**Kick-off: tracked rescue robot**

A rescue research group needs a remotely driven tracked robot, with flippers and a manipulator arm. It goes into collapsed buildings ahead of people, looks for casualties and handles small objects. The group writes its own control software, and runs and repairs the robot itself between searches. We build three a year.

**What it must do**
- Climb slopes and stairs of 40 degrees, cross a 450 mm gap and drive at 0.5 m/s on the flat.
- Give the torques that the group's software is set for: 33.6 N m at each main track's drive axle, and 151 N m at the front flippers together and at the rear flippers together.
- Hold 5 kg at full reach, at least 1.2 m ahead of the main tracks, and grip objects up to 70 mm wide.
- Send colour and thermal pictures, sound and carbon dioxide readings from the end of the arm, and map its surroundings.
- Run for 40 minutes at an average of 560 W, on 24 V.

**Limits**
- Mass: 85 kg.
- It passes an opening 700 mm wide, and stows within 1,050 mm of length and 850 mm of height.
- It works in dust, rubble and rain.
- One button stops every drive. On a 40 degree slope, a stop or a flat battery must not let the robot roll, sink or drop its arm.
- The group changes a worn track or a battery with hand tools, without cutting or unsoldering a lead.

**How we build it**
We are a small CNC machining and sheet-metal shop. At this volume no part may need a mould or die of its own. One fitter assembles each robot with hand tools and a bench press.

---

**What slope, gap and reach ask**

I size for more than the 85 kg limit, because my running estimate of the parts is 93.5 kg. With 5 kg in the jaws, a 40 degree slope asks 98.5 × 9.81 × sin 40° = 621 N of pull. Standing up on all four flippers from level asks 98.5 × 9.81 / 2 × 0.342 m = 165 N m at each end. Five kilograms at 1.48 m from the shoulder is 73 N m before the arm's own weight.

**Six belts on four axles**

The main axles are 560 mm apart. With 342 mm flippers laid flat, the ground span is about 1,240 mm. A robot balanced at its middle can bridge half of that, 620 mm. Main tracks alone would bridge 280 mm, too little for the gap.

Each flipper turns about a main axle, so one hollow 40 mm axle drives both the main belt and the flipper belt. A 25 mm shaft inside it swings the flipper. The axle is 7075 aluminium: half the robot's weight on one flipper bends it with 483 N × 0.072 m = 35 N m, or 7 MPa. The shaft has a 14 mm bore, which ends short of its keys. If one flipper takes the whole 210 N m, the shaft is twisted with 76 MPa, against 68 if it were solid. The main belt turns the rear axle, and through it the rear flipper belt, so two motors drive six belts.

**Motors that are too long to lie across**

A traction gearmotor with brake and encoder is 220 mm long, and a side chassis is 126 mm wide inside. The motor therefore lies lengthwise, and a 15:60 bevel pair turns the corner between the two front pulleys. With the 26:1 gearhead that gives 328 degrees/s, or 0.62 m/s at the belt's 108 mm pitch radius. The pinion has its own double-row bearing, which keeps the tooth force off the gearhead.

The flipper motor is 170 mm long, against 110 mm between the middle walls. A worm pair turns that corner and adds 30:1. One drive per flipper would climb uneven rubble better, but two worm boxes side by side need 2 × 62 = 124 mm. I accept one box per end, with left and right flippers moving together. The drive gives 94 N m continuously and 210 N m at peak. A motor brake holds the pose, because I don't trust the worm to lock.

**Running surfaces that meet grit**

The pulleys are milled from PA6 plate. Polyamide creeps under a key or a lock nut, so each driven pulley sits on a keyed aluminium hub, with three pins carrying the torque. HDPE rails support the belts between pulleys. Their ends curve away from the belt in a ski nose, so that a tooth pushed inward by a stair edge rides up instead of catching.

Main belts are tensioned by rear bearing blocks that slide 4 mm each way, and flipper belts by sliders at the tip. Both adjust from outside.

**A shoulder that holds the stretched arm**

The arm's weight adds about 51 N m to the payload's 73, an estimate until it is weighed. A toothed belt as the last stage, on a 48 mm radius, would pull with 124 / 0.048 = 2,600 N. That is far beyond a 15 mm belt.

I put the belt on the fast side, where it pulls with 0.64 / 0.016 = 40 N, and let a 100:1 strain wave unit carry the arm on its own cross-roller bearing. The drive gives 0.64 × 3 × 100 × 0.7 = 134 N m. Four M8 screws and two pins join the arm to the unit. The pins are pressed into the bare hub and only slip into the unit, so no press force crosses its bearing.

**Elbow, telescope and hand**

The elbow's servo lies along the link and drives a 3:1 bevel pair: 25.3 × 3 × 0.97 = 74 N m, against about 65 needed. The upper arm and the forearm's outer tube are carbon fibre, to unload the shoulder.

A fixed forearm would be simpler, but the extra length would overhang when the arm is folded. The forearm therefore extends by 240 mm on a ball screw. At full stroke the nut carrier and an ABS bush still guide the 28 mm slide tube over 96 mm. There the payload bends the tube with 49 N × 0.54 m = 26 N m, or 17 MPa.

Gear friction alone might let the loaded slide sink after a stop, so the telescope's servo has a brake. The braked servo has no holes in its side, and a plate holds it by its tail. Together they are 14 mm longer than the plain servo. They sit that much further out, or the tail would strike the lid as the elbow opens. The nut carrier is 14 mm shorter for it, which keeps the stroke.

The wrist gives 9.9 N m, of which the payload takes 49 × 0.159 = 7.8. One pinion moves both jaws through racks, with 5.1 / 0.016 / 2 = 159 N on each and 82 mm of opening. The sensor box pans above the hand, so the operator can look round without turning the arm. Its cameras look out over the jaws, so an object in the grip may lie below their view; that is to be tested.

**The turret and its leads**

A ball bearing and a needle bearing, 46.5 mm apart, take the arm's overturning moment of about 130 N m as 2,800 N on each. Two dowels line up their housings and carry that force.

A slip ring would allow endless turning, but the arm doesn't need it. Three loose leads rise through the hollow shaft, the turret turns 170 degrees each way, and pins stop it at 172.

The turret servo gives 5.1 × 2.5 × 0.97 = 12.4 N m. By the arm's estimated weight that is only just enough for the stretched, loaded arm across 5 degrees of slope (130 × sin 5° = 11 N m). On steeper ground the software must shorten the reach across the slope until the drive is stronger.

**Making three a year without tooling**

Plates are laser-cut from 6061, then bored and pocketed. The 12 mm pocket corners suit a stout cutter. Gear housings and joints are milled from blocks, with bearing seats kept in as few clampings as possible. Shafts are turned. The electronics tub is welded from 5052 sheet. The belt cover, rain cowls, battery hoods and sensor box are printed in nylon powder, which needs no mould. Belts, bevel gears, worm sets, servos and the strain wave unit are bought.

**Power, stop and weather**

Four 12 V, 10 Ah packs give 480 Wh at 24 V. The stop button drops a contactor that feeds every drive, and the spring-applied brakes then set. The computer stays on.

The lid seals on a foam gasket. The fan's inlet and the outlet have filters under cowls that open downward. Floors and rubber seals keep the belts' grit out of the motor bays, whose vents have foam filters.

**Building and repairing it**

The worm boxes go onto the middle floor first, then the walls, the deck with its turret bearings, and the noses. The finished side chassis follow, then the flippers, the tub, the turret and the arm. The lid comes last.

To change a main belt, both flippers on that side and the outer plate come off. The motor controller sits on the inner plate, so no lead is touched. The packs come out in wired pairs: two plugs at the rear are pulled, the lid slides out under the folded arm, and each pair has its own plug inside.

**Against the brief**

- Slope: partly met. Both tracks give 2 × 33.6 / 0.1082 = 621 N continuously, just what the slope asks, so nothing is left for the belts' friction on the rails. Peak torque covers short climbs. At 85 kg the slope would ask 90 × 9.81 × sin 40° = 568 N, 53 N less than they give continuously. But the belts are then pressed on with 90 × 9.81 × cos 40° = 676 N, and polyurethane rubs on HDPE with more than 53 / 676 = 0.08. A slower gearhead must therefore trade part of the 0.62 m/s for pull; how much, the measured friction will tell. Grip on stairs is to be tested.
- Gap: met on geometry, 620 mm; to be tested.
- Speed: met, 0.62 m/s.
- Torques: the tracks' 33.6 N m is met, with nothing over: it is the drive's rated torque, and 67 its peak. The flippers' 151 N m is met only for the seconds of a lift, since 94 is continuous. With the arm folded, standing up from level needs 165 of the 210 N m peak. Stretched ahead with its load, the arm puts 130 / 1.24 = 105 N more on the front tips, and (483 + 105) × 0.342 = 201 N m leaves almost nothing in hand, so it must be folded first. Does the group's software ever ask for 151 longer than a lift? If so, the flippers need stronger gearmotors.
- Payload and reach: the reach is met, 1.38 m ahead of the tracks. Holding 5 kg there isn't shown yet, even on the level. The shoulder has about 8% in hand, which rests on the arm's estimated weight, and the wrist has 9.9 - 7.8 = 2.1 N m left for the hand and head. These must be weighed, and lightened if they take more; the shoulder's and wrist's margins are then to be tested. Across more than 5 degrees of slope it is missed, because of the turret drive.
- Grip: met, 82 mm.
- Sensing: met. The head carries the cameras, microphone and gas sensor, and a laser scanner on the lid maps.
- Endurance: met on capacity, 560 W × 0.67 h = 375 Wh of 480; to be tested.
- Mass: missed, at an estimated 93.5 kg. Brakes, worm sets and the shoulder unit account for several kilograms of it. The bores in the flipper shafts save about 1 kg, and the four hollow axles weigh 1.6 kg, where steel ones would weigh 4.4. To lose the other 8.5 kg, the plates and gear housings must be thinned. Whether strength lets those give it, and what the new turret drive adds, has to be worked out.
- Size: met. It is 604 mm wide over the hub caps. Folded, with the flippers raised, it is about 910 mm long and 710 mm high.
- Stop button: met; it cuts the supply of every drive.
- Holding when stopped: partly met. The slope asks 34 N m of each track brake on the main tracks and 42 on the flipper tips. A motor brake of 0.4 N m would slip there, at 0.4 × 26 × 4 = 41.6, so the traction motors have brakes of 0.8 N m, which hold 83. The flippers' brakes hold 0.4 × 43 × 30 = 516 N m, where the whole robot on one pair asks 330. The shoulder's holds 1.3 × 3 × 100 = 390 against 124. The elbow, telescope and wrist have brakes in their servos, but the torque these hold must still be had from the maker; the elbow asks 65 / 3 = 22 N m of its own. The head's pan has no brake, but if it turns, nothing sinks or drops. With the loaded arm stretched across a 40 degree slope it is missed, because the turret's gear bears that load only up to about 5 degrees. It needs a stronger servo, brake and gear pair that bear 130 × sin 40° = 84 N m. Tooth strength and room under the deck, where the elbow's servo would hit the front worm box, have to be worked out.
- Dust and rain: to be tested.
- Repair: met, though a main belt costs the removal of two flippers.
- Tooling: met; no part needs its own mould or die. Assembly by one fitter is to be tested.

The telescope is slow: at 10 mm/s, full stroke takes about 25 s.

You won't find the stronger turret drive, the slower traction gearheads or the thinner plates and housings in the model below yet. It can't go to the workshop until the turret drive, the tracks' pull and the weight are put right.

design.py (build123d, millimetres) builds the pieces and their assembly, and ends with product, the parts list, where each made piece names the folder of its shop programs. Its other words: bodies: what moves as one, the first standing still; joins: how the copies of a body hold; joints: a tree, each at 0 in the pose drawn; stops: copies that meet at the end of a range; couples: gears, screws, belts and cables; cables: drawn only; order: each copy with the way it comes from, and how far; show: about six seconds of the product at work; yearly: how many are made in a year; spec: the ratings, loads, sizes and flows of such a product; drives: what moves each axis; tools: tool points with their payload; tolerances: datums, sizes and fits that matter, by piece. Part 1 of 6:

FILE: design.py
"""A tracked rescue robot: two main tracks, four flippers and an arm with a sensor head.

The arm's seven axes are turret, shoulder, elbow, telescope, wrist, jaws and the head's pan.
The robot faces -x, so its left side is -y. A height "h" is measured from the track axles.
"""

import functools
import math

from build123d import *


# ---------------------------------------------------------------- standard parts
PITCH = {2.5: 0.45, 3: 0.5, 4: 0.7, 5: 0.8, 6: 1.0, 8: 1.25}  # ISO 261 coarse
CLEARANCE = {2.5: 2.9, 3: 3.4, 4: 4.5, 5: 5.5, 6: 6.6, 8: 9}  # ISO 273 medium
CAP_HEAD = {2.5: 4.5, 3: 5.5, 4: 7, 5: 8.5, 6: 10, 8: 13}  # ISO 4762
SUNK_HEAD = 2.24  # ISO 10642: head diameter over thread diameter
HEX_KEY = {2.5: 1.5, 3: 2, 4: 2.5, 5: 3, 6: 4, 8: 5}
BEARINGS = {  # bore, outside, width, flange diameter, flange width, grams
    "3004": (20, 42, 16, 0, 0, 92), "3005": (25, 47, 16, 0, 0, 104), "3902": (15, 28, 10, 0, 0, 23),
    "30-8": (8, 22, 11, 0, 0, 20), "6002": (15, 32, 9, 0, 0, 30), "6008": (40, 68, 15, 0, 0, 190), "6800": (10, 19, 5, 0, 0, 5),
    "6808": (40, 52, 7, 0, 0, 33), "6907": (35, 55, 10, 0, 0, 75), "6908": (40, 62, 12, 0, 0, 112), "7004": (20, 42, 12, 0, 0, 68),
    "F6801": (12, 21, 5, 23, 1, 7), "F6904": (20, 37, 9, 40, 2, 40), "NKI 20-16": (20, 32, 16, 0, 0, 48)}
# DIN 6885 by width: height, depth in shaft, depth in hub
KEYS = {3: (3, 1.8, 1.4), 4: (4, 2.5, 1.8), 5: (5, 3, 2.3), 6: (6, 3.5, 2.8), 8: (7, 4, 3.3), 10: (8, 5, 3.3), 12: (6, 3.9, 2.3)}
LEAD_IN = 0.5
SLIP = 0.05  # comes off a spigot that slips into its bore
JOURNAL_FIT, BORE_FIT, NEEDLE_FIT, PLASTIC_FIT = 0.008, 0.006, 0.025, 0.09  # interference on a journal (k5), in a bore (K7), of a needle bearing (N7), in polyamide
PINION_FIT = 0.012  # a bevel pinion's hub in its bearing (m5)
GLUE_GAP = 0.1
DRIVE_PIN, CLOCK_PIN = (6, 14), (3, 6)  # ISO 2338: one carries torque, the other sets a glued joint's angle
LOCATING_PIN = (6, 20)  # ISO 2338
CLINCH = {4: (5.4, 7.9, 2), 6: (8.7, 11, 4)}  # self-clinching nuts by thread: hole, body's diameter and height
FOAM_T, FOAM_SQUEEZE = 4, 1.3
CLIP_BORE, CLIP_FOOT = 12, 7  # cable clip

# ---------------------------------------------------------------- tracks
WHEELBASE = 560
AXLE_X = WHEELBASE / 2
BELT_PITCH, TOOTH_H, BELT_BACK, CORD = 20, 5, 3, 1.4  # T20 profile
TOOTH_TIP, TOOTH_ROOT = 6.5, 10.15
HUB_TEETH, TIP_TEETH = 34, 19
HUB_PITCH_R, TIP_PITCH_R = (teeth * BELT_PITCH / math.tau for teeth in (HUB_TEETH, TIP_TEETH))
GAP_R, GAP_SINK, GAP_FLANK = 4, 3, 25  # tooth gap of a pulley: round floor, depth of its centre, flank angle
CLEAT_H, CLEAT_FOOT, CLEAT_TOP = 14, 20, 12
MAIN_BELT_TEETH, MAIN_CLEATS, MAIN_BELT_W = 90, 36, 124
FLIPPER_BELT_TEETH, FLIPPER_CLEATS, FLIPPER_BELT_W = 61, 24, 66
MAIN_PULLEY_W, MAIN_RECESS, WIDE_PULLEY_W, WIDE_RECESS = 28, 7, 58, 30
PULLEY_RIM_R, PULLEY_WEB = 95, 9
SLEEVE_D, SLEEVE_FLANGE_T, SLEEVE_SINK = 52, 5.5, 2.5  # a pulley's metal hub, and the depth of its screws' heads
# From the web's outer face: where rim and hub start; the hub's pilot, flange and bolt circle; the windows' size, circle and number
MAIN_PULLEY = dict(width=MAIN_PULLEY_W, recess=MAIN_RECESS, rim=0, hub=0, pilot=SLEEVE_D, flange=80, pcd=68, windows=(52, 126, 6))
# A flipper's belt has one pulley only, so its web stands under the belt's middle, round the lock nut
WIDE_RIM = (PULLEY_WEB - WIDE_PULLEY_W) / 2
FLIPPER_PULLEY = dict(width=WIDE_PULLEY_W, recess=WIDE_RECESS, rim=WIDE_RIM, hub=WIDE_RIM + WIDE_RECESS, pilot=68, flange=96, pcd=84, windows=(38, 140, 8))
FLIPPER_L, FLIPPER_DROP = 341.7, 13  # the length is that of a 1220 mm belt
FLIPPER_TAPER = math.degrees(math.asin((HUB_PITCH_R - TIP_PITCH_R) / FLIPPER_L))
AXLE_H = FLIPPER_L * math.sin(math.radians(FLIPPER_DROP)) + TIP_PITCH_R - CORD + BELT_BACK + CLEAT_H

# ---------------------------------------------------------------- side chassis; y from the robot's middle
PLATE_T, PLATE_R = 6, 108
POCKET, POCKET_R, RIB = 4, 12, 6  # lightening pockets in the plates' inner faces
INNER_Y, OUTER_Y = 58, 190
POD_W = OUTER_Y - INNER_Y - PLATE_T
TRACK_Y = OUTER_Y - POD_W / 2
BULKHEAD_X, BULKHEAD_T, BULKHEAD_H, BULKHEAD_SCREW_H = 163, 10, 91, 55
BULKHEAD_XS = (-BULKHEAD_X, 0, BULKHEAD_X)
RAIL_L, RAIL_T = 340, 6.5
SKI_R, SKI_TIP = 30, 1.5  # each rail runs out in a ski nose, which the belt's teeth ride up when a step pushes the free span in: radius and last thickness
TRACK_FLOOR_T, RAIL_W, RAIL_EDGE, RAIL_SCREW = 4, 30, 9, 48
RAIL_H = BULKHEAD_H + TRACK_FLOOR_T
VENT, VENT_PITCH, VENT_ROWS = (11, 5), 17, (-58, -68, -78)
FILTER, FILTER_X, SEAL_T = (138, 30), 76.5, 2  # foam behind the vents, and rubber on the end bulkheads
SEAL_GRIP = (1.2, 0.3)  # its holes are so much smaller than the gearhead and the screws' heads
MOUNT_SPOTS = [(x, h) for x in (-190, 190) for h in (-72, 72)]  # side chassis to middle chassis
DOWEL_SPOTS = [(-180, 0), (180, 0)]
DOWEL_HOLE, DOWEL_SLOT = 6.05, 7  # in an inner plate the front dowel has a hole, and the rear one a slot of that length
BLOCK_D, BLOCK_BORE, BLOCK_FLANGE, BLOCK_T, BLOCK_NOSE, BLOCK_TRAVEL = 72, 56, 110, 14, 20, 4
BLOCK_SPOTS = [(x, y) for x in (-20, 20) for y in (-44, 44)]
BLOCK_PLAY = 0.1  # a tension block slides in its slot and has no clamp; the belt holds it against its bolt
TENSION_SEAT, TENSION_NOTCH = 72, 8  # where the head of a main belt's tension bolt bears
TENSION_PLATE, TENSION_POCKET = (9, 16, 3), 8  # the steel plate under a tension bolt's head, and the length of the pocket for both
TENSION_SLOT, TENSION_SINK = 4.4, 4.5  # a tension bolt lies so far behind the plate's outside, in a slot that is open to the rim
DRIVER, DRIVER_HOLES, DRIVER_X = (120, 78, 26), (100, 50), 92  # motor controller, and its place on an inner plate
DRIVER_WAY, DRIVER_WAY_H = (130, 36), 64  # the cables' ways above and below it
AXLE_D, AXLE_BORE, AXLE_START, AXLE_END, AXLE_COLLAR = 40, 27, 56, 267, 46  # hollow axle
BUSH_D, BUSH_L, BUSH_FLANGE, BUSH_LIP = 28, 21.5, 35, 1.5
SHIM_T, NUT_Y, NUT_D, NUT_T = 2, 257, 58, 9
PULLEY_A_Y = INNER_Y + BLOCK_T + SHIM_T + MAIN_PULLEY_W - MAIN_RECESS  # outer face of the pulley next to the middle chassis
PULLEY_B_Y = 2 * TRACK_Y - PULLEY_A_Y
AXLE_KEY = (12, 20)

# ---------------------------------------------------------------- traction bevel box
BEVEL = (2, 15, 60, 16)  # module, pinion teeth, wheel teeth, face width
BOX_W, BOX_WALL, BOX_R, BOX_ROOM_R = 60, 7, 68, 63
BOX_Y = TRACK_Y - BOX_W / 2
BOX_PORT = 38  # the pinion's way in
PINION_BEARING_X, PINION_SHIM = 64, (30, 42, 1)
BOX_FACE, BOX_HORN, BOX_HORN_H = PINION_BEARING_X + BEARINGS["3004"][2] + PINION_SHIM[2], AXLE_X - BULKHEAD_X - BULKHEAD_T / 2, (44, 56)
BOX_LID_SPOTS = [(x, y) for x, h in ((-50, 50), (62, 47)) for y in (-h, h)]
BOX_HORN_SPOTS = [(y, h) for y in (-14, 14) for h in (-50, 50)]
MOTOR_PLATE, MOTOR_PLATE_SPOTS = (54, 74, 8), [(y, h) for y in (-14, 14) for h in (-31, 31)]
BEVEL_HUB = 26  # length of the wheel's hub
TRACTION_UNIT = dict(head=(52, 65), motor=(50, 108), brake=(48, 27), pilot=(32, 3), screws=(5, 40), shaft=29.5)  # GP 52 head
FLIPPER_UNIT = dict(head=(42, 55.5), motor=(40, 71), brake=(45, 23), pilot=(28, 2), screws=(4, 35), shaft=28)  # GP 42 head
MOTOR_SHAFT, MOTOR_KEY, ENCODER = 12, (4, 18), (30, 20)

# ---------------------------------------------------------------- middle chassis and worm boxes
WALL_T, FLOOR_T, DECK_T = 3, 8, 10
HALF_W = INNER_Y - WALL_T
FLOOR_H, DECK_H, DECK_X, NOSE_X = -91, 150, 338, 378
NOSE_T, NOSE_R, NOSE_LAP, NOSE_KNEES = 2, 6, 20, (-48, 80)  # heights of the nose's upright part
EDGE_SCREW_XS = (-320, -240, -80, 80, 240, 320)  # a pair at each worm box
EDGE_SCREW_HS = (FLOOR_H - FLOOR_T / 2, DECK_H - DECK_T / 2)
WALL_CLIP = (215, 66)  # on the right wall it lies at the front
NOSE_SPOTS = [(end * (DECK_X - 10), y) for end in (-1, 1) for y in (-32, 32)]
HATCH = (-158, 250, 64)  # cable way from the tub into the middle chassis: from x, to x, width
# A catalogue worm set at 63 mm centres. At 151 N m its flanks bear 370 MPa (DIN 3996), and the bronze is good for 520.
WORM_MODULE, WORM_TEETH, WORM_PITCH_D, WORM_FACE, WHEEL_D = 3.15, 30, 31.5, 24, 103
WORM_CENTRE, WORM_D = (WORM_PITCH_D + WORM_MODULE * WORM_TEETH) / 2, WORM_PITCH_D + 2 * WORM_MODULE
WORM_LEAD, WORM_BACKLASH, HOB_OVERSIZE = math.pi * WORM_MODULE, 0.25, 12
WORM_THREAD_L, WORM_JOURNAL = 46, 44  # threaded length; where each bearing starts
WORM_BOX_R, WORM_BOX_W, WORM_BOX_BORE, WORM_BOX_WAY = 56, 54, 105, 39
WORM_LID_D, WORM_LID_T, WORM_LID_SPIGOT, WORM_LID_BOSS, WORM_LID_SPOTS = 126, 4, 3, (66, 11), [(x, y) for x in (-46, 46) for y in (-35, 35)]
WORM_CAP, WORM_CAP_T, WORM_FLANGE_T = 54, 5, 10
WORM_CAP_SPOTS = [(a, b) for a in (-21, 21) for b in (-21, 21)]
WORM_FOOT_SPOTS = [(x, y) for x in (-20, 20) for y in (-20, 20)]
WHEEL_SHAFT_D, WHEEL_SHAFT_HALF, WHEEL_HUB, WHEEL_KEY = 35, 28, 30, (10, 28)
FLIPPER_KEYS = 2  # in the worm wheel and in each flange, for 151 N m
TONGUE, OLDHAM_D, OLDHAM_T, OLDHAM_PLAY = (12, 7), 42, 18, 0.2
TONGUE_W, TONGUE_LEAD_IN = TONGUE[0] - 0.1, 1

# ---------------------------------------------------------------- flippers
FLIP_IN_Y, FLIP_OUT_Y, TIP_R = 220, 294, 60
FLIP_GAP = FLIP_OUT_Y - FLIP_IN_Y - PLATE_T
FLIP_Y = FLIP_OUT_Y - FLIP_GAP / 2
FLIP_PULLEY_Y = FLIP_IN_Y + 7 + SHIM_T
SHAFT_D, SHAFT_HEAD, SHAFT_END, SHAFT_KEY = 25, 40, 296, (8, 22)
SHAFT_BORE = (14, 215)  # from the inner end; it stops short of the keyseats
SHAFT_START = WHEEL_SHAFT_HALF + OLDHAM_T + 2 * OLDHAM_PLAY
HUB_D, HUB_FLANGE, HUB_SCREW_PCD, HUB_CAP_PCD, HUB_CAP_T, HUB_BOSS = 78, 108, 94, 42, 4, 20
HUB_Y = AXLE_END + BUSH_LIP + 0.1
SPACER_STATIONS, SPACER_TOP, SPACER = (117, 243), 96.5, (30, 20)  # along and across the belt's straight run
SPACER_SPOTS = [(-10, -5), (10, -5), (0, -15)]  # from the middle of the spacer's top
FLIP_POST_SPOT = (253, 0)  # a post between the plates, behind the tip's pulley
FLIP_RAIL, RAIL_BAR = (200, 50, 5), (20, 8)  # the rail, and the section of the bar that carries it
SLIDER_W, SLIDER_ENDS, SLOT_HALF, TIP_BOLT_SEAT = 32, (-22, 24), 29, 46
SLIDER_FLANGE_T, TIP_AXLE_D, TIP_AXLE_SEAT, TIP_WINDOW, TIP_WINDOW_R = 3, 15, 6, 26, 34

# ---------------------------------------------------------------- tub and mast; z from the deck
TUB_FRONT, TUB_REAR, TUB_HALF, TUB_R, TUB_H = -164, 315, 130, 70, 122
TUB_WALL, TUB_FLOOR, GASKET_W, LID_T, LID_LIP = 2, 3, 8, 3, 1.5
TUB_HOLE = (4.5, 54, 106)  # in the left front corner: diameter, angle round from the side, height
LID_Z = TUB_H + FOAM_T - FOAM_SQUEEZE
LID_TOP = LID_Z + LID_T
POST_D, POST_SPOTS = 10, [(-128, -98), (-128, 98), (100, -118), (100, 118), (280, 118)]  # two more stand under the mast
TUB_SPOTS = [(x, y) for x in (-120, 110, 270) for y in (-43, 43)]  # tub to deck
TUB_WAY, TUB_WAY_AT = (100, 30), (162, -7)  # cable slot in the tub's floor
PACK, PACK_Y, HOOD_WALL, HOOD_EAR, HOOD_EAR_T, MAT = (165, 64, 30), 76, 2.5, 93, 5, (120, 40)
PACK_Z = FOAM_T - FOAM_SQUEEZE
UNITS = {  # length, width, height, distance between the two ears' holes, x, y
    "Computer": (115, 100, 42, 127, 190, 63), "Converter": (64, 54, 22, 76, 55, 0), "Contactor": (40, 40, 52, 54, -126, 0), "Main fuse": (20, 44, 24, 32, -72, 0),
    "Logic fuse": (14, 28, 20, 26, -25, -8), "Charge fuse": (14, 28, 20, 26, -25, 23), "Terminal block": (20, 26, 26, 32, 109, 98),
    "Battery plug": (22, 12, 38, 34, -129, 66)}
UNIT_PLACES = [(name, x, way * y) for name, (*_, x, y) in UNITS.items() for way in ((1, -1) if name == "Battery plug" else (1,))]
UNIT_EAR_T = 3
BOARD_T, BOARD_R, BOARD_LIFT, BOARD_EDGE = 1.6, 3, 8, 4.5
BOARDS = {"Control board": (100, 80, 168, -68), "Power board": (64, 100, 256, -61)}  # length, width, x, y
# pin 1 of each
CONTROL_PLUGS = {"supply": (-26, 33), "coil": (-42, 22), "CAN": (-10, 33), "RS485": (6, 33), "serial": (22, 33), "stop": (41, 14), "fan": (41, 0)}
POWER_LUGS, OUTLET_X, OUTLET_YS = {"plus": (22, 0), "minus": (-25.5, 8)}, -17, (-32, -16, 0, 16, 32)
PANEL_HOLE, STOP_AT, SWITCH_AT, CHARGE_AT = 22, (72, 82), (-108, 50), (8, 24)  # y and z on the rear panel
FAN, FAN_T, FAN_HOLES, FAN_AT, AIR_OUT_AT = 60, 15, 50, (0, 76), (80, 30)
COWL_W, COWL_DEPTH, COWL_WALL, COWL_LEDGE, COWL_EAR_T, COWL_HOLES = 66, 24, 2, 4, 3, 82  # a rain cowl over each vent; the width is that of the filter's seat
AIR_WAYS = {"Inlet": (FAN_AT, 66), "Outlet": (AIR_OUT_AT, 42)}  # place, and the height of the filter's seat
LID_PLUGS, LID_PLUG_BOOT = {"mast": (-82, 22), "sensors": (-46, 22)}, (26, 28)  # on the rear panel; how far each boot stands out and up
LID_CLIPS = [(116, -50), (296, -50)]
SCANNER, SCANNER_H, SCANNER_AT, SCANNER_HOLES = 50, 87, (77, -88), 40
IMU, IMU_AT, IMU_HOLES = (44, 36, 28), (28, -56), 30
MAST_AT, MAST, MAST_WALL, MAST_H, MAST_PLATE = (278, -92), 25, 2, 206, 4
MAST_POST_SPOTS, MAST_NUT_SPOTS = [(-22, -27), (22, 27)], [(-22, 27), (22, -27)]  # the foot's screws into posts, and into the lid's nuts
MAST_POSTS, MAST_NUTS = ([(MAST_AT[0] + x, MAST_AT[1] + y) for x, y in spots] for spots in (MAST_POST_SPOTS, MAST_NUT_SPOTS))
ANTENNA_AT, ANTENNA_D, ANTENNA_L, ANTENNA_SET_ZS = (56, -10), 20, 290, (10, 26)  # from the mast's middle
RADIO, RADIO_Z, SENDER, SENDER_Z, MAST_UNIT_HOLES = (26, 38, 100), 54, (20, 28, 76), 134, 40  # heights of their middles on the mast
MAST_CAMERA_X, MAST_CAMERA_HOLES, MAST_WAY_X, MAST_EXIT_Z = -21, 18, 2, 14
MAST_ACCESS = 9  # the way in for the radios' screws, which a rubber plug shuts

# ---------------------------------------------------------------- arm
SERVO_20 = (42, 84, 3, 34, 28, 2, 20, 7)  # side, length, thread, distance of the case's holes, horn's diameter, height and bolt circle, pilot bore
BRAKED_20, SERVO_100 = (42, 94, *SERVO_20[2:]), (54, 126, 4, 44, 42, 3, 32, 12)  # each with a brake on its motor's tail
SERVO_200, SERVO_SHAFT, SERVO_KEY = (54, 126, 4, 44), (14, 33), (5, 16)  # a motor with a brake and no gear; its shaft and key
SERVO_OUTPUT = {  # N m rated and peak, degrees a second
    "Servo 20 W": (5.1, 10.2, 175), "Braked servo 20 W": (5.1, 10.2, 175), "Servo 100 W": (25.3, 50.6, 175), "Servo 200 W": (0.64, 1.9, 18000)}
SERVO_SIDE_SPOTS = [(a, -b) for a in (-10, 10) for b in (14, 66)]  # across and along a 20 W servo's side
TURRET_X = -268
SPUR_MODULE, SPUR_TEETH, SPUR_FACE, SPUR_H, SPUR_HUB_D, SPUR_SET_H, TURRET_KEY_H = 1.5, (24, 60), 12, 126, 46, 121.5, 132
SPUR_CENTRE = SPUR_MODULE * sum(SPUR_TEETH) / 2
BASE_SIZE, BASE_ROOM, BASE_FLOOR, BASE_BOSS = (142, 104), 24, 5, (44, 56)  # under the deck
BASE_SPOTS = [(-42, -42), (-42, 42), (62, -40), (62, 40)]
BASE_PIN_SPOTS = [(40, -42), (40, 42)]  # they line the housing's bearing up with the deck's, and take the arm's 2830 N of side force
BASE_TOP, PILOT_FIT = DECK_H - DECK_T, 0.02  # the play of the main bearing in the deck
STUB_PLAY = 0.03  # the pinion's stub slides into its bearing in the deck, where retaining compound holds it
CAP_D, CAP_T, CAP_PCD = 96, 15, 83
MAIN_BEARING_H, NEEDLE_H, THRUST = 146, 99, (15, 28, 9)  # lower faces; bore, outside and height of the thrust bearing
TURRET_NOSE = 1  # the shaft stands so far out of the needle bearing, so that the thrust bearing's turning washer clears its outer ring
THRUST_H = NEEDLE_H - TURRET_NOSE - THRUST[2]
TURRET_SEAT, TURRET_KEY, TURRET_BORE, TURRET_FLANGE, TURRET_PILOT = 30, (8, 20), 14, 76, 28
CABLE_TUBE = (11, 13)  # it stands still inside the turret's shaft, and keeps the leads off it
TABLE_H, TABLE_D, TABLE_T, TABLE_SPOTS = 172, 112, 8, [(x, y) for x in (-26, 26) for y in (-16, 16)]
LEAD_ROOM, LEAD_ROOM_H, TURRET_PILOT_L = 22.5, 165, 4  # where the leads fan out in the shaft's top
TURRET_LEADS = {"supply": (6, -4, 0), "servo": (4, 2.5, 3), "head": (4, 2.5, -3)}  # diameter, and place in the turntable's grommet
TURRET_STOP_R = 42  # a pin under the turntable meets one in the cap at 172 degrees each way, before the leads are overwound
CHEEK_T, CHEEK_YS, CHEEK_HALF, CHEEK_FOOT = 10, (3, 37), 46, 36  # y of each cheek's right face
SHOULDER, SHOULDER_R, SHOULDER_SERVO = (-37, 148), 37, 66.7  # from the middle of the turntable's top; the servo's height is that for a 390 mm belt
CHEEK_RS, CHEEK_KNEE, CHEEK_ARCH = (49, 54), 106, (48, 28)  # each cheek's radius round the reducer, the top of its upright edge, its cable way
CARRIAGE, CARRIAGE_SPOTS = (92, 64, 8), [(-38, -24), (38, -24), (38, 2)]  # from the servo's axis, with y up
# A size 25 strain wave unit lies in both cheeks: 100:1, 140 N m mean and 204 peak, on its own cross-roller bearing
REDUCER_D, REDUCER_FLANGE, REDUCER_PCD, REDUCER_COVER, REDUCER_OUTPUT, REDUCER_RATIO, REDUCER_PEAK = 86, (107, 10), 96, (60, 4), 63, 100, 204
DRIVE_BELT_PITCH, DRIVE_TEETH, DRIVE_BELT_W, BELT_LIFT = 5, (20, 60), 15, 17  # 5M; from the far cheek to the belt's edge
DRIVE_HUB = (24, 8)  # a pulley's hub with its set screw
GUARD_R, GUARD_WALL, GUARD_ROOM, GUARD_FOOT = 25, 2.5, 2, (11, 12)  # the belt's cover: radius round the pinion, wall, room inside, size of a foot
GUARD_SPOTS = [(30, 112), (-58, 80)]  # on the drive cheek
SHOULDER_PCD, SHOULDER_PILOT, SHOULDER_SINK = 44, 2, 14  # the link hub's screws, the depth of its pilot and of their heads
STEPPED_PIN_SHANK, STEPPED_PIN_FIT, STEPPED_PIN_TAPER = 7, 0.016, (0.3, 1)  # a shoulder drive pin's shank: length, interference in the hub (p6), lead-in
PIN_SEAT, PIN_REAMED, PIN_CORE, PIN_VENT = 7.5, 7, 5.8, 4.2  # its seat: depths of floor and reaming; diameters as drilled and of the knock-out hole
TURRET_CLIP = (-28, -36)
JUNCTION, JUNCTION_AT, JUNCTION_HOLES = (46, 28, 36), (20, -38), 24
LINK2_L, LINK2_Y, LINK2_RISE, TUBE_D, TUBE_BORE = 530, -32, 5.3, 40, 36
LINK_HUB_W, LINK_HUB_NOSE, SPIGOT_L, FITTING_NECK, FITTING_T = 44, 52, 45, 18, 8
CABLE_WAY, SLEEVE_L = 14, 14
ELBOW_GEARS, WRIST_GEARS = (2, 15, 45, 15), (1, 18, 36, 6)  # module, pinion teeth, wheel teeth, face width
HOOD_T = 1
ELBOW_FORK = dict(reach=75, base=26, radius=47, gap=56, cheek=7, servo=SERVO_100, bearing="F6904", hood=12, pinion_bearing="3005")
WRIST_FORK = dict(reach=39, base=18, radius=21, gap=42, cheek=4, servo=BRAKED_20, bearing="F6801", hood=9, pinion_bearing="3902")
HOOD_LAP = 10  # a hood reaches so far onto its fork's base
ELBOW_KEY, ELBOW_FLANGE, ELBOW_PCD, WRIST_KEY, WRIST_HEX = (6, 36), 44, 30, (4, 12), 10
ELBOW_PIN_PCD, ELBOW_FLANGE_T = 32, 5  # four drive pins, reamed through flange and bracket together, take 2300 N each at the elbow's peak
ELBOW_KEYS, ELBOW_HUB, WRIST_HUB = 2, (32, 38), (20, 14)  # keys in each of the elbow's gears; the wheels' hubs
ELBOW_STUB, WRIST_STUB = dict(d=16, length=22, key=(5, 20), keys=ELBOW_KEYS), dict(d=9, length=12, key=(3, 10), keys=1)
LINK3_Y, LINK3_OFFSET, LINK3_RISE, BRACKET_T = 37, 43, 2.3, 10
TAIL_PLATE_T, TAIL_SPOTS = 4, [(x, (SERVO_20[0] + BRACKET_T) / 2) for x in (-13, 0, 13)]  # behind the telescope's servo; its screws into the bracket's end
COLLAR_X, COLLAR, COLLAR_L, COLLAR_SOCKET, COLLAR_SPOTS = 31, 48, 66, 31, [(a, b) for a in (-17, 17) for b in (7, 19)]  # along link 3 from the elbow
SQUARE, SQUARE_WALL, SQUARE_END = 40, 2, 370
TIE_XS = (150, 270)
TUBE_COLLAR, TUBE_COLLAR_L, HOLDER_HOLES = 52, 36, 43  # on the square tube's end
HOLDER_T, HOLDER_D, HOLDER_L, HOLDER_SPIGOT = 5, 36, 40, 3  # the bush's holder: flange, nose, length from the tube's end, spigot
SLIDE_BUSH, SLIDE_BUSH_FLANGE, SLIDE_PLAY = 32, (35, 3), 0.3  # the play is that of the nut's carrier before its coat, in a bought tube's raw bore
BUSH_PLAY = 0.2  # what is left round the drawn and anodised tube once the bush is pressed in
SLIDE_D, SLIDE_BORE, SLIDE_END, STROKE, PLUG_T = 28, 20, 412, 240, 6
SLIDE_SOCKET, NUT_ROOM = (20.5, 41), (24, 37)  # bored in the slide tube's ends, for the wrist's fitting and the ball nut
WRIST_SCREW_ZS, CARRIER_PIN_Z = (10, 30), 43  # the places of two pairs of screws and of a pin, from the slide tube's ends
WRIST_SCREW_SINK, FITTING_BORE = 0.8, 7  # the heads lie inside the tube's round, so that they pass through the bush
SCREW_D, SCREW_LEAD, SCREW_L, NUT_FLANGE, NUT_HOLES = 12, 20, 300, 5, 26  # ball screw
SOCKET_Z, RETAINER_T, SCREW_PIN, SCREW_PIN_Z = COLLAR_L - COLLAR_SOCKET, 3, (3, 14), 16  # from the servo's face
SCREW_PIN_HOLE, SCREW_PIN_OVER = 2.98, 0.005  # the hub's reamed hole grips the cross pin, which is ground oversize (m6)
NUT_X = COLLAR_X + SOCKET_Z + RETAINER_T
WRIST_X = SLIDE_END + PLUG_T + BRAKED_20[1] + WRIST_FORK["reach"]
HAND_W, HAND_T, HAND_TOP, HEAD_X = 54, 4, 31, 94  # from the wrist's axis
GUIDE_X, GUIDE_T, GUIDE_BASE, GUIDE_COVER = 23 + BRAKED_20[1], 14, 6, 3
GUIDE_SPOTS, HEAD_SEAT_SPOTS = [(GUIDE_X + 7, -7), (GUIDE_X + 7, 7)], [(HEAD_X - 13, HAND_TOP - 3), (HEAD_X + 13, HAND_TOP - 3)]
JAW_TEETH, RACK, RACK_ENDS, RACK_CUT, FINGER_SCREWS = 32, 8, (-48, 44), (-15, 4), (33.5, 40.5)  # module 1; first and last gap in pitches
JAW_OPEN, JAW_TRAVEL, PAD, PAD_Z, FACING_T = 4, 41, (17, 56, 44), 20, 2
STOP_PIN, STOP_PIN_AT = (3, 10), (-44, 4.1)  # in a rack's tail; it runs in a slot of the cover
HEAD_BOX, HEAD_REAR, HEAD_Z, HEAD_WALL, FACE_T = (85, 92, 70), -31, 32, 2.5, 2  # from the face of the head servo
FACE_SPOTS = [(y, z) for y in (-40, 40) for z in (-29, 29)]
SENSORS = {  # width, height, depth, lens, distance of the screws, y and z on the face
    "Depth camera": (42, 26, 22, 14, 34, -13, 17), "Thermal camera": (24, 22, 20, 12, 19, 23, 16), "Colour camera": (26, 24, 18, 14, 21, -21, -14),
    "Infrared thermometer": (18, 16, 14, 6, 13, 1.5, -14), "Carbon dioxide sensor": (24, 22, 16, 12, 19, 23, -14)}
MICROPHONE_AT, MICROPHONE_D = (32, 52), 12
SENSOR_HUB, SENSOR_HUB_AT, SENSOR_HUB_HOLES = (34, 13, 22), (10, 29), 16


# ================================================================ features that many pieces share
def polar(radius, angle):
    return radius * math.cos(math.radians(angle)), radius * math.sin(math.radians(angle))


def ring_of(pcd, count, first=0):
    return [polar(pcd / 2, first + 360 * k / count) for k in range(count)]


def corners(a, b=None):
    return [(x * a / 2, y * (b or a) / 2) for x in (-1, 1) for y in (-1, 1)]


def flipped(spots):
    """The same spots, on a face that looks the other way."""
    return [(x, -y) for x, y in spots]


def half_section(*points):
    """The face that a turned piece is revolved from. A point is (radius, z), or (radius, z, chamfer)."""
    spots, line = [Vector(p[0], 0, p[1]) for p in points], []
    for k, (point, spot) in enumerate(zip(points, spots)):
        line += [spot + (spots[n % len(spots)] - spot).normalized() * point[2] for n in (k - 1, k + 1)] if len(point) > 2 else [spot]
    return Face(Wire.make_polygon(line))


def oblong(x0, x1, r0, r1=None):
    """Two circles on the x axis, joined by their tangents."""
    r1 = r1 or r0
    turn = math.degrees(math.acos((r0 - r1) / (x1 - x0)))
    a, b, c, d = (Vector(x, 0) + Vector(*polar(r, way * turn)) for x, r, way in ((x0, r0, 1), (x0, r0, -1), (x1, r1, -1), (x1, r1, 1)))
    return Face(Wire([Edge.make_three_point_arc(a, (x0 - r0, 0), b), Edge.make_line(b, c), Edge.make_three_point_arc(c, (x1 + r1, 0), d), Edge.make_line(d, a)]))


@functools.cache
def bit(*points):
    """What a tool leaves of a hole: (diameter, depth) from the mouth down."""
    return Solid.revolve(half_section((0, 0), *((d / 2, -depth) for d, depth in points), *([(0, -points[-1][1])] if points[-1][0] else [])), 360, Axis.Z)


def plain(d, depth):
    return bit((d, 0), (d, depth))


def seat(d, depth):
    """A bore with a lead-in."""
    return bit((d + 2 * LEAD_IN, 0), (d, LEAD_IN), (d, depth))


def housing_d(code):
    return BEARINGS[code][1] - BORE_FIT


def journal_r(code):
    return (BEARINGS[code][0] + JOURNAL_FIT) / 2


def clear(size, depth):
    return plain(CLEARANCE[size], depth)


def sunk(size, depth, below=0):
    head = SUNK_HEAD * size + 2 * below
    return bit((head, 0), (CLEARANCE[size], (head - CLEARANCE[size]) / 2), (CLEARANCE[size], depth))


def counterbored(size, depth, head_depth):
    return bit((CAP_HEAD[size] + 1, 0), (CAP_HEAD[size] + 1, head_depth), (CLEARANCE[size], head_depth), (CLEARANCE[size], depth))


def tapped(size, depth):
    """A blind thread; its core is drilled three pitches deeper."""
    core, drilled = round(size - PITCH[size], 1), depth + 3 * PITCH[size]
    return bit((size, 0), (size, depth), (core, depth), (core, drilled), (0, drilled + 0.3 * core))


def drill(tool, face, spots=((0, 0),)):
    """Sinks the tool into the piece being built, at each spot of that face."""
    with Locations(face), Locations(*spots):
        add(tool, mode=Mode.SUBTRACT)


def top(z):
    return Plane.XY.offset(z)


def under(z):
    """Looks down; x is kept and y is turned round."""
    return Plane((0, 0, z), (1, 0, 0), (0, 0, -1))


def end_x(way, x, y=0, z=0):
    """A face that looks along x; its first axis is y."""
    return Plane((x, y, z), (0, 1, 0), (way, 0, 0))


def end_y(way, y, x=0, z=0):
    """A face that looks along y; its first axis is x."""
    return Plane((x, y, z), (1, 0, 0), (0, way, 0))


def keyseat(d, key, z, count=1):
    """Cuts DIN 6885 keyseats, centred at z, into the shaft being built; the first is on +x."""
    with PolarLocations(0, count):
        add(Pos(d / 2 - KEYS[key[0]][1], 0, z) * make_key(*key), mode=Mode.SUBTRACT)


def keyway(d, width, z0, z1, count=1):
    """Cuts DIN 6885 keyways into the bore being built; the first is on +x."""
    with PolarLocations(0, count):
        add(Solid.make_box(d / 2 + KEYS[width][2], width, z1 - z0, Plane((0, -width / 2, z0))), mode=Mode.SUBTRACT)


def flank(module, teeth, shift, backlash):
    """(radius, half the tooth's angle) from root to tip of a 20 degree involute tooth."""
    pressure, pitch = math.radians(20), module * teeth / 2
    base, root, tip = pitch * math.cos(pressure), pitch - module * (1.25 - shift), pitch + module * (1 + shift)
    half = (math.pi * module / 2 + 2 * shift * module * math.tan(pressure) - backlash) / (2 * pitch) + math.tan(pressure) - pressure
    involute = lambda r: math.tan(a := math.acos(min(base / r, 1))) - a
    return [(r, math.degrees(half - involute(r))) for r in (root + (tip - root) * k / 5 for k in range(6))]


def gear_outline(module, teeth, backlash, first=0.0):
    """A spur gear's section, with a tooth at the angle first."""
    side, edges = flank(module, teeth, 0, backlash), []
    for k in range(teeth):
        middle = first + 360 * k / teeth
        up, down = ([Vector(*polar(r, middle + way * a)) for r, a in side[::-way]] for way in (-1, 1))
        root = side[0][0]
        edges += [Edge.make_spline(up), Edge.make_three_point_arc(up[-1], polar(side[-1][0], middle), down[0]), Edge.make_spline(down),
                  Edge.make_three_point_arc(down[-1], polar(root, middle + 180 / teeth), polar(root, middle + 360 / teeth - side[0][1]))]
    return Face(Wire(edges))


def toothed_outline(radius, teeth, gap_r, sink, lean):
    """A timing pulley's section, with a gap on +x: each gap has a round floor and two leaning flanks."""
    centre, along, edges = Vector(radius - sink, 0), Vector(*polar(1, lean)), []
    foot = centre + Vector(*polar(gap_r, 90 + lean))
    lip = foot + along * (math.sqrt(foot.dot(along) ** 2 + radius**2 - foot.length**2) - foot.dot(along))
    other = lambda p: Vector(p.X, -p.Y)
    gap = [Edge.make_line(other(lip), other(foot)), Edge.make_three_point_arc(other(foot), centre - Vector(gap_r, 0), foot), Edge.make_line(foot, lip),
           Edge.make_three_point_arc(lip, polar(radius, 180 / teeth), other(lip).rotate(Axis.Z, 360 / teeth))]
    for k in range(teeth):
        edges += [edge.rotate(Axis.Z, 360 * k / teeth) for edge in gap]
    return Face(Wire(edges))


def belt_path(span, r0, r1):
    """Length of a belt's pitch line round two pulleys, and a function from a length along it to (point, angle of the outward normal).

    It starts behind the first pulley and runs anticlockwise."""
    wrap = math.pi / 2 + math.asin((r0 - r1) / span)
    run = span * math.sin(wrap)
    length = 2 * (r0 * wrap + run + r1 * (math.pi - wrap))

    def at(s):
        s %= length
        if s > length / 2:
            point, angle = at(length - s)
            return Vector(point.X, -point.Y), -angle
        on_run = min(max(s - r0 * wrap, 0), run)
        angle = 180 + math.degrees(min(s / r0, wrap) + max(s - r0 * wrap - run, 0) / r1)
        if on_run == run:
            return Vector(span, 0) + Vector(*polar(r1, angle)), angle
        return Vector(*polar(r0, angle)) + Vector(*polar(on_run, angle + 90)), angle

    return length, at


def bevel_gaps(module, teeth, mate, face, shift, first):
    """The tooth gaps of a straight bevel gear with its apex at the origin and its back toward -z, and the corners of its toothed band."""
    cone = math.atan2(teeth, mate)
    heel, back = Vector(module * teeth / 2, 0, -module * mate / 2), Vector(math.cos(cone), 0, math.sin(cone))
    virtual, toe = teeth / math.cos(cone), 1 - face / heel.length
    side = flank(module, virtual, shift, 0.12 * module)
    on_cone = lambda r, angle: heel + back * (polar(r, angle)[0] - module * virtual / 2) + Vector(0, polar(r, angle)[1], 0)
    left, right = ([on_cone(r, way * (180 / virtual - a)) for r, a in side] for way in (1, -1))
    over = [p + back * module for p in (left[-1], right[-1])]
    section = lambda f: Wire([Edge.make_spline([p * f for p in left]), *Wire.make_polygon([left[-1] * f, over[0] * f, over[1] * f, right[-1] * f], close=False).edges(),
                              Edge.make_spline([p * f for p in right[::-1]]), Edge.make_line(right[0] * f, left[0] * f)])
    gap = Solid.make_loft([section(toe * 0.97), section(1.03)], ruled=True)
    tip, root = on_cone(side[-1][0], 0), on_cone(side[0][0] - module / 2, 0)
    return [gap.rotate(Axis.Z, first + 360 * k / teeth) for k in range(teeth)], [(p.X, p.Z) for p in (root, tip, tip * toe, root * toe)]


# ================================================================ standard parts
@functools.cache
def make_screw(kind, size, length):
    """ISO 4762 cap, ISO 10642 countersunk, ISO 7380 button or ISO 4026 set screw."""
    r, head = size / 2, {"Cap": CAP_HEAD[size] / 2, "Countersunk": SUNK_HEAD * size / 2, "Button": 0.95 * size, "Set": size / 2}[kind]
    crown = {"Cap": size, "Button": 0.55 * size}.get(kind, 0)
    shape = {"Cap": [(r, 0), (head, 0), (head, crown, 0.1 * size)], "Countersunk": [(r, r - head), (head, 0)], "Button": [(r, 0), (head, 0), (head, crown)],
             "Set": [(r, 0)]}[kind]
    with BuildPart() as part:
        revolve(half_section((0, -length), (r, -length, 0.1 * size), *shape, (0, crown)), Axis.Z)
        if kind == "Button":
            fillet(part.edges().group_by(Axis.Z)[-1], 0.85 * crown)
        with BuildSketch(top(crown)):
            RegularPolygon({"Cap": 0.8 * size, "Set": 0.5 * size}.get(kind, HEX_KEY[size]) / 2, 6, major_radius=False)
        extrude(amount=-0.45 * size, mode=Mode.SUBTRACT)
    return part.part


@functools.cache
def make_bearing(code, ring):
    """One ring of a sealed bearing; the seals belong to the outer ring, and a flange lies at z = 0."""
    bore, outside, width, flange, lip, _ = BEARINGS[code]
    split, rim = (bore + 0.32 * (outside - bore)) / 2, (outside - 0.25 * (outside - bore)) / 2
    with BuildPart() as part:
        if ring == "inner":
            revolve(half_section((bore / 2, 0), (split, 0), (split, width), (bore / 2, width)), Axis.Z)
        else:
            start = [(flange / 2, 0), (flange / 2, lip), (outside / 2, lip)] if flange else [(outside / 2, 0)]
            revolve(half_section((split + 0.05, 0.3), (rim, 0.3), (rim, 0), *start, (outside / 2, width), (rim, width), (rim, width - 0.3),
                                 (split + 0.05, width - 0.3)), Axis.Z)
    return part.part


@functools.cache
def make_key(width, length):
    """DIN 6885 form A: it lies along z, and stands on x = 0."""
    with BuildPart() as part:
        extrude(Plane((0, 0, 0), (0, 0, 1), (1, 0, 0)) * oblong((width - length) / 2, (length - width) / 2, width / 2), amount=KEYS[width][0])
    return part.part


def make_ring(bore, outside, length, edge=0.3):
    with BuildPart() as part:
        revolve(half_section((bore / 2, 0, edge), (outside / 2, 0, edge), (outside / 2, length, edge), (bore / 2, length, edge)), Axis.Z)
    return part.part


def make_dowel(d=6, length=10):
    """ISO 2338."""
    with BuildPart() as part:
        revolve(half_section((0, 0), (d / 2, 0, d / 10), (d / 2, length, d / 10), (0, length)), Axis.Z)
    return part.part


def make_clinch_nut(size=6):
    hole, body, height = CLINCH[size]
    with BuildPart() as part:
        revolve(half_section((size / 2, -0.9), (hole / 2, -0.9), (hole / 2, 0), (body / 2, 0), (body / 2, height), (size / 2, height)), Axis.Z)
    return part.part


def make_small_clinch_nut():
    return make_clinch_nut(4)


def make_nut(bore, across_flats, height):
    with BuildPart() as part:
        with BuildSketch():
            RegularPolygon(across_flats / 2, 6, major_radius=False)
            Circle(bore / 2, mode=Mode.SUBTRACT)
        extrude(amount=height)
    return part.part


def make_cable_clip():
    """Its foot has an M4 insert, and the cables run along x."""
    with BuildPart() as part:
        with BuildSketch(Plane.YZ):
            Rectangle(10, CLIP_FOOT + 2, align=(Align.CENTER, Align.MIN))
            with Locations((0, CLIP_FOOT + CLIP_BORE / 2)):
                Circle(CLIP_BORE / 2 + 1.5)
                Circle(CLIP_BORE / 2, mode=Mode.SUBTRACT)
        extrude(amount=5, both=True)
        drill(plain(4, CLIP_FOOT - 1), under(0))
    return part.part


def make_bevel_wheel(gears, shift, bore, key, back, hub_d, hub_l, keys=1):
    """A catalogue bevel wheel, with its apex at the origin, its back at z = -back and a gap on +x."""
    module, pinion, teeth, face = gears
    gaps, band = bevel_gaps(module, teeth, pinion, face, -shift, 0)
    with BuildPart() as part:
        revolve(half_section((bore / 2, -back, LEAD_IN), (hub_d / 2 - 1, -back), (hub_d / 2, 1 - back), (hub_d / 2, band[0][1] - 1), (band[0][0] - 1, band[0][1] - 1), *band,
                             (hub_d / 2, band[-1][1]), (hub_d / 2, hub_l - back), (bore / 2, hub_l - back)), Axis.Z)
        add(gaps, mode=Mode.SUBTRACT)
        keyway(bore, key, -back, hub_l, keys)
    return part.part


def make_bevel_pinion(gears, shift, bore, key, back, hub_d, deep, collar, keys=1):
    """A catalogue bevel pinion, with its apex at the origin, its back at z = -back and a tooth on +x. At z = -collar a shoulder meets its bearing."""
    module, teeth, wheel, face = gears
    gaps, band = bevel_gaps(module, teeth, wheel, face, shift, 180 / teeth)
    neck = [(hub_d / 2, -collar), (hub_d / 2 + 1.5, -collar), (hub_d / 2 + 1.5, band[0][1] - 0.6), (band[0][0], band[0][1] - 0.6)]
    with BuildPart() as part:
        revolve(half_section((0, -back), (hub_d / 2, -back, LEAD_IN), *neck, *band, (0, band[-1][1])), Axis.Z)
        add(gaps, mode=Mode.SUBTRACT)
        drill(seat(bore, deep), under(-back))
        keyway(bore, key, -back, deep - back, keys)
    return part.part


def make_gearmotor(head, motor, brake, pilot, screws, shaft):
    """Planetary head, brushed motor, spring-applied brake and encoder, behind the mounting face at z = 0."""
    tail, end = -head[1] - motor[1], -head[1] - motor[1] - brake[1]
    with BuildPart() as part:
        revolve(half_section((0, end - ENCODER[1]), (ENCODER[0] / 2, end - ENCODER[1], 1), (ENCODER[0] / 2, end), (brake[0] / 2, end, 1), (brake[0] / 2, tail),
                             (motor[0] / 2, tail), (motor[0] / 2, -head[1]),
                             (head[0] / 2, -head[1]), (head[0] / 2, 0, 0.5), (pilot[0] / 2, 0), (pilot[0] / 2, pilot[1], 0.5), (0, pilot[1])), Axis.Z)
        drill(plain(MOTOR_SHAFT + 0.05, 20 + pilot[1]), top(pilot[1]))
        drill(plain(MOTOR_SHAFT + 6, 5.05), top(-14.95))
        drill(plain(screws[0], 10), top(0), ring_of(screws[1], 4))
    return part.part


def make_gearmotor_shaft(shaft, **_):
    with BuildPart() as part:
        revolve(half_section((0, -20), (MOTOR_SHAFT / 2 + 2, -20), (MOTOR_SHAFT / 2 + 2, -15), (MOTOR_SHAFT / 2, -15), (MOTOR_SHAFT / 2, shaft, 0.5), (0, shaft)), Axis.Z)
        keyseat(MOTOR_SHAFT, MOTOR_KEY, shaft - 2 - MOTOR_KEY[1] / 2)
    return part.part


def make_motor_controller():
    """It stands on its tapped base plate, with a terminal strip at each end."""
    length, width, height = DRIVER
    with BuildPart() as part:
        with BuildSketch():
            RectangleRounded(length, width, 3)
        extrude(amount=height)
        with Locations((-length / 2, 0, height), (length / 2, 0, height)):
            Box(30, width - 10, 16, mode=Mode.SUBTRACT)
        drill(plain(4, 8), under(0), corners(*DRIVER_HOLES))
    return part.part


# ================================================================ tracks
FLIPPER_PATH = belt_path(FLIPPER_L, HUB_PITCH_R, TIP_PITCH_R)
FLIPPER_PHASE = HUB_PITCH_R * math.radians(FLIPPER_DROP)  # the flipper belt's teeth lie in the gaps of the keyed pulley
TIP_BOTTOM = FLIPPER_PATH[0] / 2 - TIP_PITCH_R * math.radians(90 - FLIPPER_DROP)  # where the belt meets the floor


def make_belt(span, r1, teeth, cleats, width, first_tooth=0.0, first_cleat=0.0):
    """An endless T20 belt with welded cleats, lying on its two pulleys."""
    length, at = belt_path(span, HUB_PITCH_R, r1)
    spot = lambda s: Location(at(s)[0], at(s)[1])
    back = BELT_BACK - CORD
    with BuildPart() as part:
        with BuildSketch():
            add(oblong(0, span, HUB_PITCH_R + back, r1 + back))
            add(oblong(0, span, HUB_PITCH_R - CORD, r1 - CORD), mode=Mode.SUBTRACT)
            with Locations(*(spot(first_tooth + length * k / teeth) for k in range(teeth))):
                Polygon((-CORD - TOOTH_H, -TOOTH_TIP / 2), (-CORD, -TOOTH_ROOT / 2), (-CORD, TOOTH_ROOT / 2), (-CORD - TOOTH_H, TOOTH_TIP / 2), align=None)
                Polygon((-CORD, -TOOTH_ROOT / 2), (0, -TOOTH_ROOT / 2), (0, TOOTH_ROOT / 2), (-CORD, TOOTH_ROOT / 2), align=None)
            with Locations(*(spot(first_cleat + length * k / cleats) for k in range(cleats))):
                Polygon((0, -CLEAT_FOOT / 2), (back + CLEAT_H, -CLEAT_TOP / 2), (back + CLEAT_H, CLEAT_TOP / 2), (0, CLEAT_FOOT / 2), align=None)
        extrude(amount=width / 2, both=True)
    return part.part

def make_main_belt():
    return make_belt(WHEELBASE, HUB_PITCH_R, MAIN_BELT_TEETH, MAIN_CLEATS, MAIN_BELT_W)


def make_flipper_belt():
    return make_belt(FLIPPER_L, TIP_PITCH_R, FLIPPER_BELT_TEETH, FLIPPER_CLEATS, FLIPPER_BELT_W, FLIPPER_PHASE, TIP_BOTTOM)


def make_axle_pulley(width, rim, pilot, pcd, windows, **_):
    """Its web lies from z = 0 up."""
    with BuildPart() as part:
        extrude(top(rim) * toothed_outline(HUB_PITCH_R - CORD, HUB_TEETH, GAP_R, GAP_SINK, GAP_FLANK), amount=width, dir=(0, 0, 1))
        for side in (top(PULLEY_WEB + width), under(-width)):
            drill(plain(2 * PULLEY_RIM_R, width), side)
        drill(plain(windows[0], PULLEY_WEB), top(PULLEY_WEB), ring_of(*windows[1:], 180 / windows[2]))
        drill(seat(pilot + SLIP, PULLEY_WEB), top(PULLEY_WEB))
        drill(bit((8.5, 0), (8.5, SLEEVE_SINK), (CLEARANCE[4], SLEEVE_SINK), (CLEARANCE[4], PULLEY_WEB)), under(0), ring_of(pcd, 3))
        drill(plain(DRIVE_PIN[0] + SLIP, PULLEY_WEB), under(0), ring_of(pcd, 3, 60))
    return part.part


def make_pulley_hub(width, recess, hub, pilot, flange, pcd, **_):
    """It takes the key's force and the lock nut's clamp, which polyamide would creep under. Three pins drive the pulley."""
    bore, r, back, end = (AXLE_D + SLIP) / 2, SLEEVE_D / 2, PULLEY_WEB + SLEEVE_FLANGE_T, hub + width - recess
    with BuildPart() as part:
        revolve(half_section((bore, hub, LEAD_IN), (pilot / 2, hub, LEAD_IN), (pilot / 2, PULLEY_WEB), (flange / 2, PULLEY_WEB), (flange / 2, back, LEAD_IN),
                             (r, back), (r, end, LEAD_IN), (bore, end, LEAD_IN)), Axis.Z)
        keyway(AXLE_D, AXLE_KEY[0], hub, end)
        drill(plain(4, SLEEVE_FLANGE_T), top(back), ring_of(pcd, 3))
        drill(plain(DRIVE_PIN[0], SLEEVE_FLANGE_T), top(back), ring_of(pcd, 3, 60))
    return part.part


def make_main_pulley_hub():
    return make_pulley_hub(**MAIN_PULLEY)


def make_flipper_pulley_hub():
    return make_pulley_hub(**FLIPPER_PULLEY)


def make_main_pulley():
    return make_axle_pulley(**MAIN_PULLEY)


def make_flipper_pulley():
    return make_axle_pulley(**FLIPPER_PULLEY)


def make_tip_pulley():
    _, outside, width, *_ = BEARINGS["6002"]
    with BuildPart() as part:
        extrude(toothed_outline(TIP_PITCH_R - CORD, TIP_TEETH, GAP_R, GAP_SINK, GAP_FLANK), amount=WIDE_PULLEY_W, dir=(0, 0, 1))
        drill(plain(TIP_WINDOW, WIDE_PULLEY_W), top(WIDE_PULLEY_W), ring_of(2 * TIP_WINDOW_R, 6))
        drill(plain(outside - 5, WIDE_PULLEY_W), top(WIDE_PULLEY_W))
        for face in (top(WIDE_PULLEY_W), under(0)):
            drill(seat(outside - PLASTIC_FIT, width), face)
    return part.part


# ================================================================ side chassis
def tension_slot(axis_x, seat):
    """Cuts the slot of a tension bolt's shank, the pocket for its plate and head, and the notch for its key into the outline being sketched."""
    for x, length, width in ((0, PLATE_R, TENSION_SLOT), (seat - TENSION_PLATE[2], TENSION_POCKET, TENSION_PLATE[1] + 0.4), (seat, PLATE_R, TENSION_NOTCH)):
        add(Pos(axis_x + x + length / 2, 0) * Face(Wire.make_rect(length, width)), mode=Mode.SUBTRACT)


def make_tension_plate():
    """It bridges the bolt's slot, and spreads the load of the head."""
    with BuildPart() as part:
        Box(TENSION_PLATE[1], TENSION_PLATE[0], TENSION_PLATE[2], align=(Align.CENTER, Align.CENTER, Align.MAX))
        drill(clear(4, TENSION_PLATE[2]), top(0))
    return part.part


def side_plate_outline():
    """What the inner and outer plates share: a bore for the front block, a slot for the rear one and a notch for its tension bolt."""
    with BuildSketch() as sketch:
        add(oblong(-AXLE_X, AXLE_X, PLATE_R))
        with Locations((-AXLE_X, 0)):
            Circle(BLOCK_D / 2, mode=Mode.SUBTRACT)
        add(oblong(AXLE_X - BLOCK_TRAVEL, AXLE_X + BLOCK_NOSE + BLOCK_TRAVEL, (BLOCK_D + BLOCK_PLAY) / 2), mode=Mode.SUBTRACT)
        tension_slot(AXLE_X, TENSION_SEAT)
    return sketch.sketch


def end_windows():
    """Four curved slots round the axles of a side plate."""
    with BuildSketch() as sketch:
        for end in (-1, 1):
            for way in (-1, 1):
                SlotArc(Edge.make_three_point_arc(*((end * (AXLE_X + x), way * y) for x, y in (polar(83, angle) for angle in (35, 90, 155)))), 36)
    return sketch.sketch


def drill_side_plate():
    drill(clear(5, PLATE_T), top(PLATE_T), [(x - AXLE_X, y) for x, y in BLOCK_SPOTS])
    drill(sunk(5, PLATE_T), top(PLATE_T), [(x, h * BULKHEAD_SCREW_H) for x in BULKHEAD_XS for h in (-1, 1)])


DRIVER_SPOTS = [(DRIVER_X + x, h) for x, h in corners(*DRIVER_HOLES)]


def make_inner_plate():
    """It carries the track's controller, so that the outer plate comes off for a new belt with no lead on it."""
    outline, windows = side_plate_outline(), end_windows()
    with BuildPart() as part:
        with BuildSketch():
            add(outline)
            add(windows, mode=Mode.SUBTRACT)
            with Locations((-BULKHEAD_X / 2, 0)):
                RectangleRounded(130, 160, 25, mode=Mode.SUBTRACT)  # lightening
            with Locations((BULKHEAD_X / 2, -DRIVER_WAY_H), (BULKHEAD_X / 2, DRIVER_WAY_H)):
                RectangleRounded(*DRIVER_WAY, 12, mode=Mode.SUBTRACT)
            with Locations((DRIVER_X, 0)):
                RectangleRounded(80, 64, 12, mode=Mode.SUBTRACT)  # lightening
            with Locations(DOWEL_SPOTS[1]):
                SlotOverall(DOWEL_SLOT, DOWEL_HOLE, mode=Mode.SUBTRACT)
        extrude(amount=PLATE_T)
        drill_side_plate()
        drill(sunk(4, PLATE_T), top(PLATE_T), DRIVER_SPOTS)
        drill(clear(6, PLATE_T), top(PLATE_T), MOUNT_SPOTS)
        drill(plain(DOWEL_HOLE, PLATE_T), top(PLATE_T), DOWEL_SPOTS[:1])
    return part.part


def make_left_outer_plate():
    outline, windows = side_plate_outline(), end_windows()
    with BuildPart() as part:
        with BuildSketch():
            add(outline)
            with Locations((0, -RAIL_H)):
                Rectangle(RAIL_L + 2 * ski_length(RAIL_T) + 1, 30, align=(Align.CENTER, Align.MAX), mode=Mode.SUBTRACT)
            with Locations(*((way * VENT_PITCH * k, h) for way in (-1, 1) for k in range(1, 9) for h in VENT_ROWS)):
                SlotOverall(*VENT, mode=Mode.SUBTRACT)
        extrude(amount=PLATE_T)
        with BuildSketch():
            add(windows)
            with Locations((-BULKHEAD_X / 2, 24), (BULKHEAD_X / 2, 24)), GridLocations(70 + RIB, 1, 2, 1):
                RectangleRounded(70, 146, POCKET_R)
        extrude(amount=POCKET, mode=Mode.SUBTRACT)
        drill_side_plate()
        drill(plain(12, PLATE_T), top(PLATE_T), MOUNT_SPOTS)  # the way in for the chassis screws
    return part.part
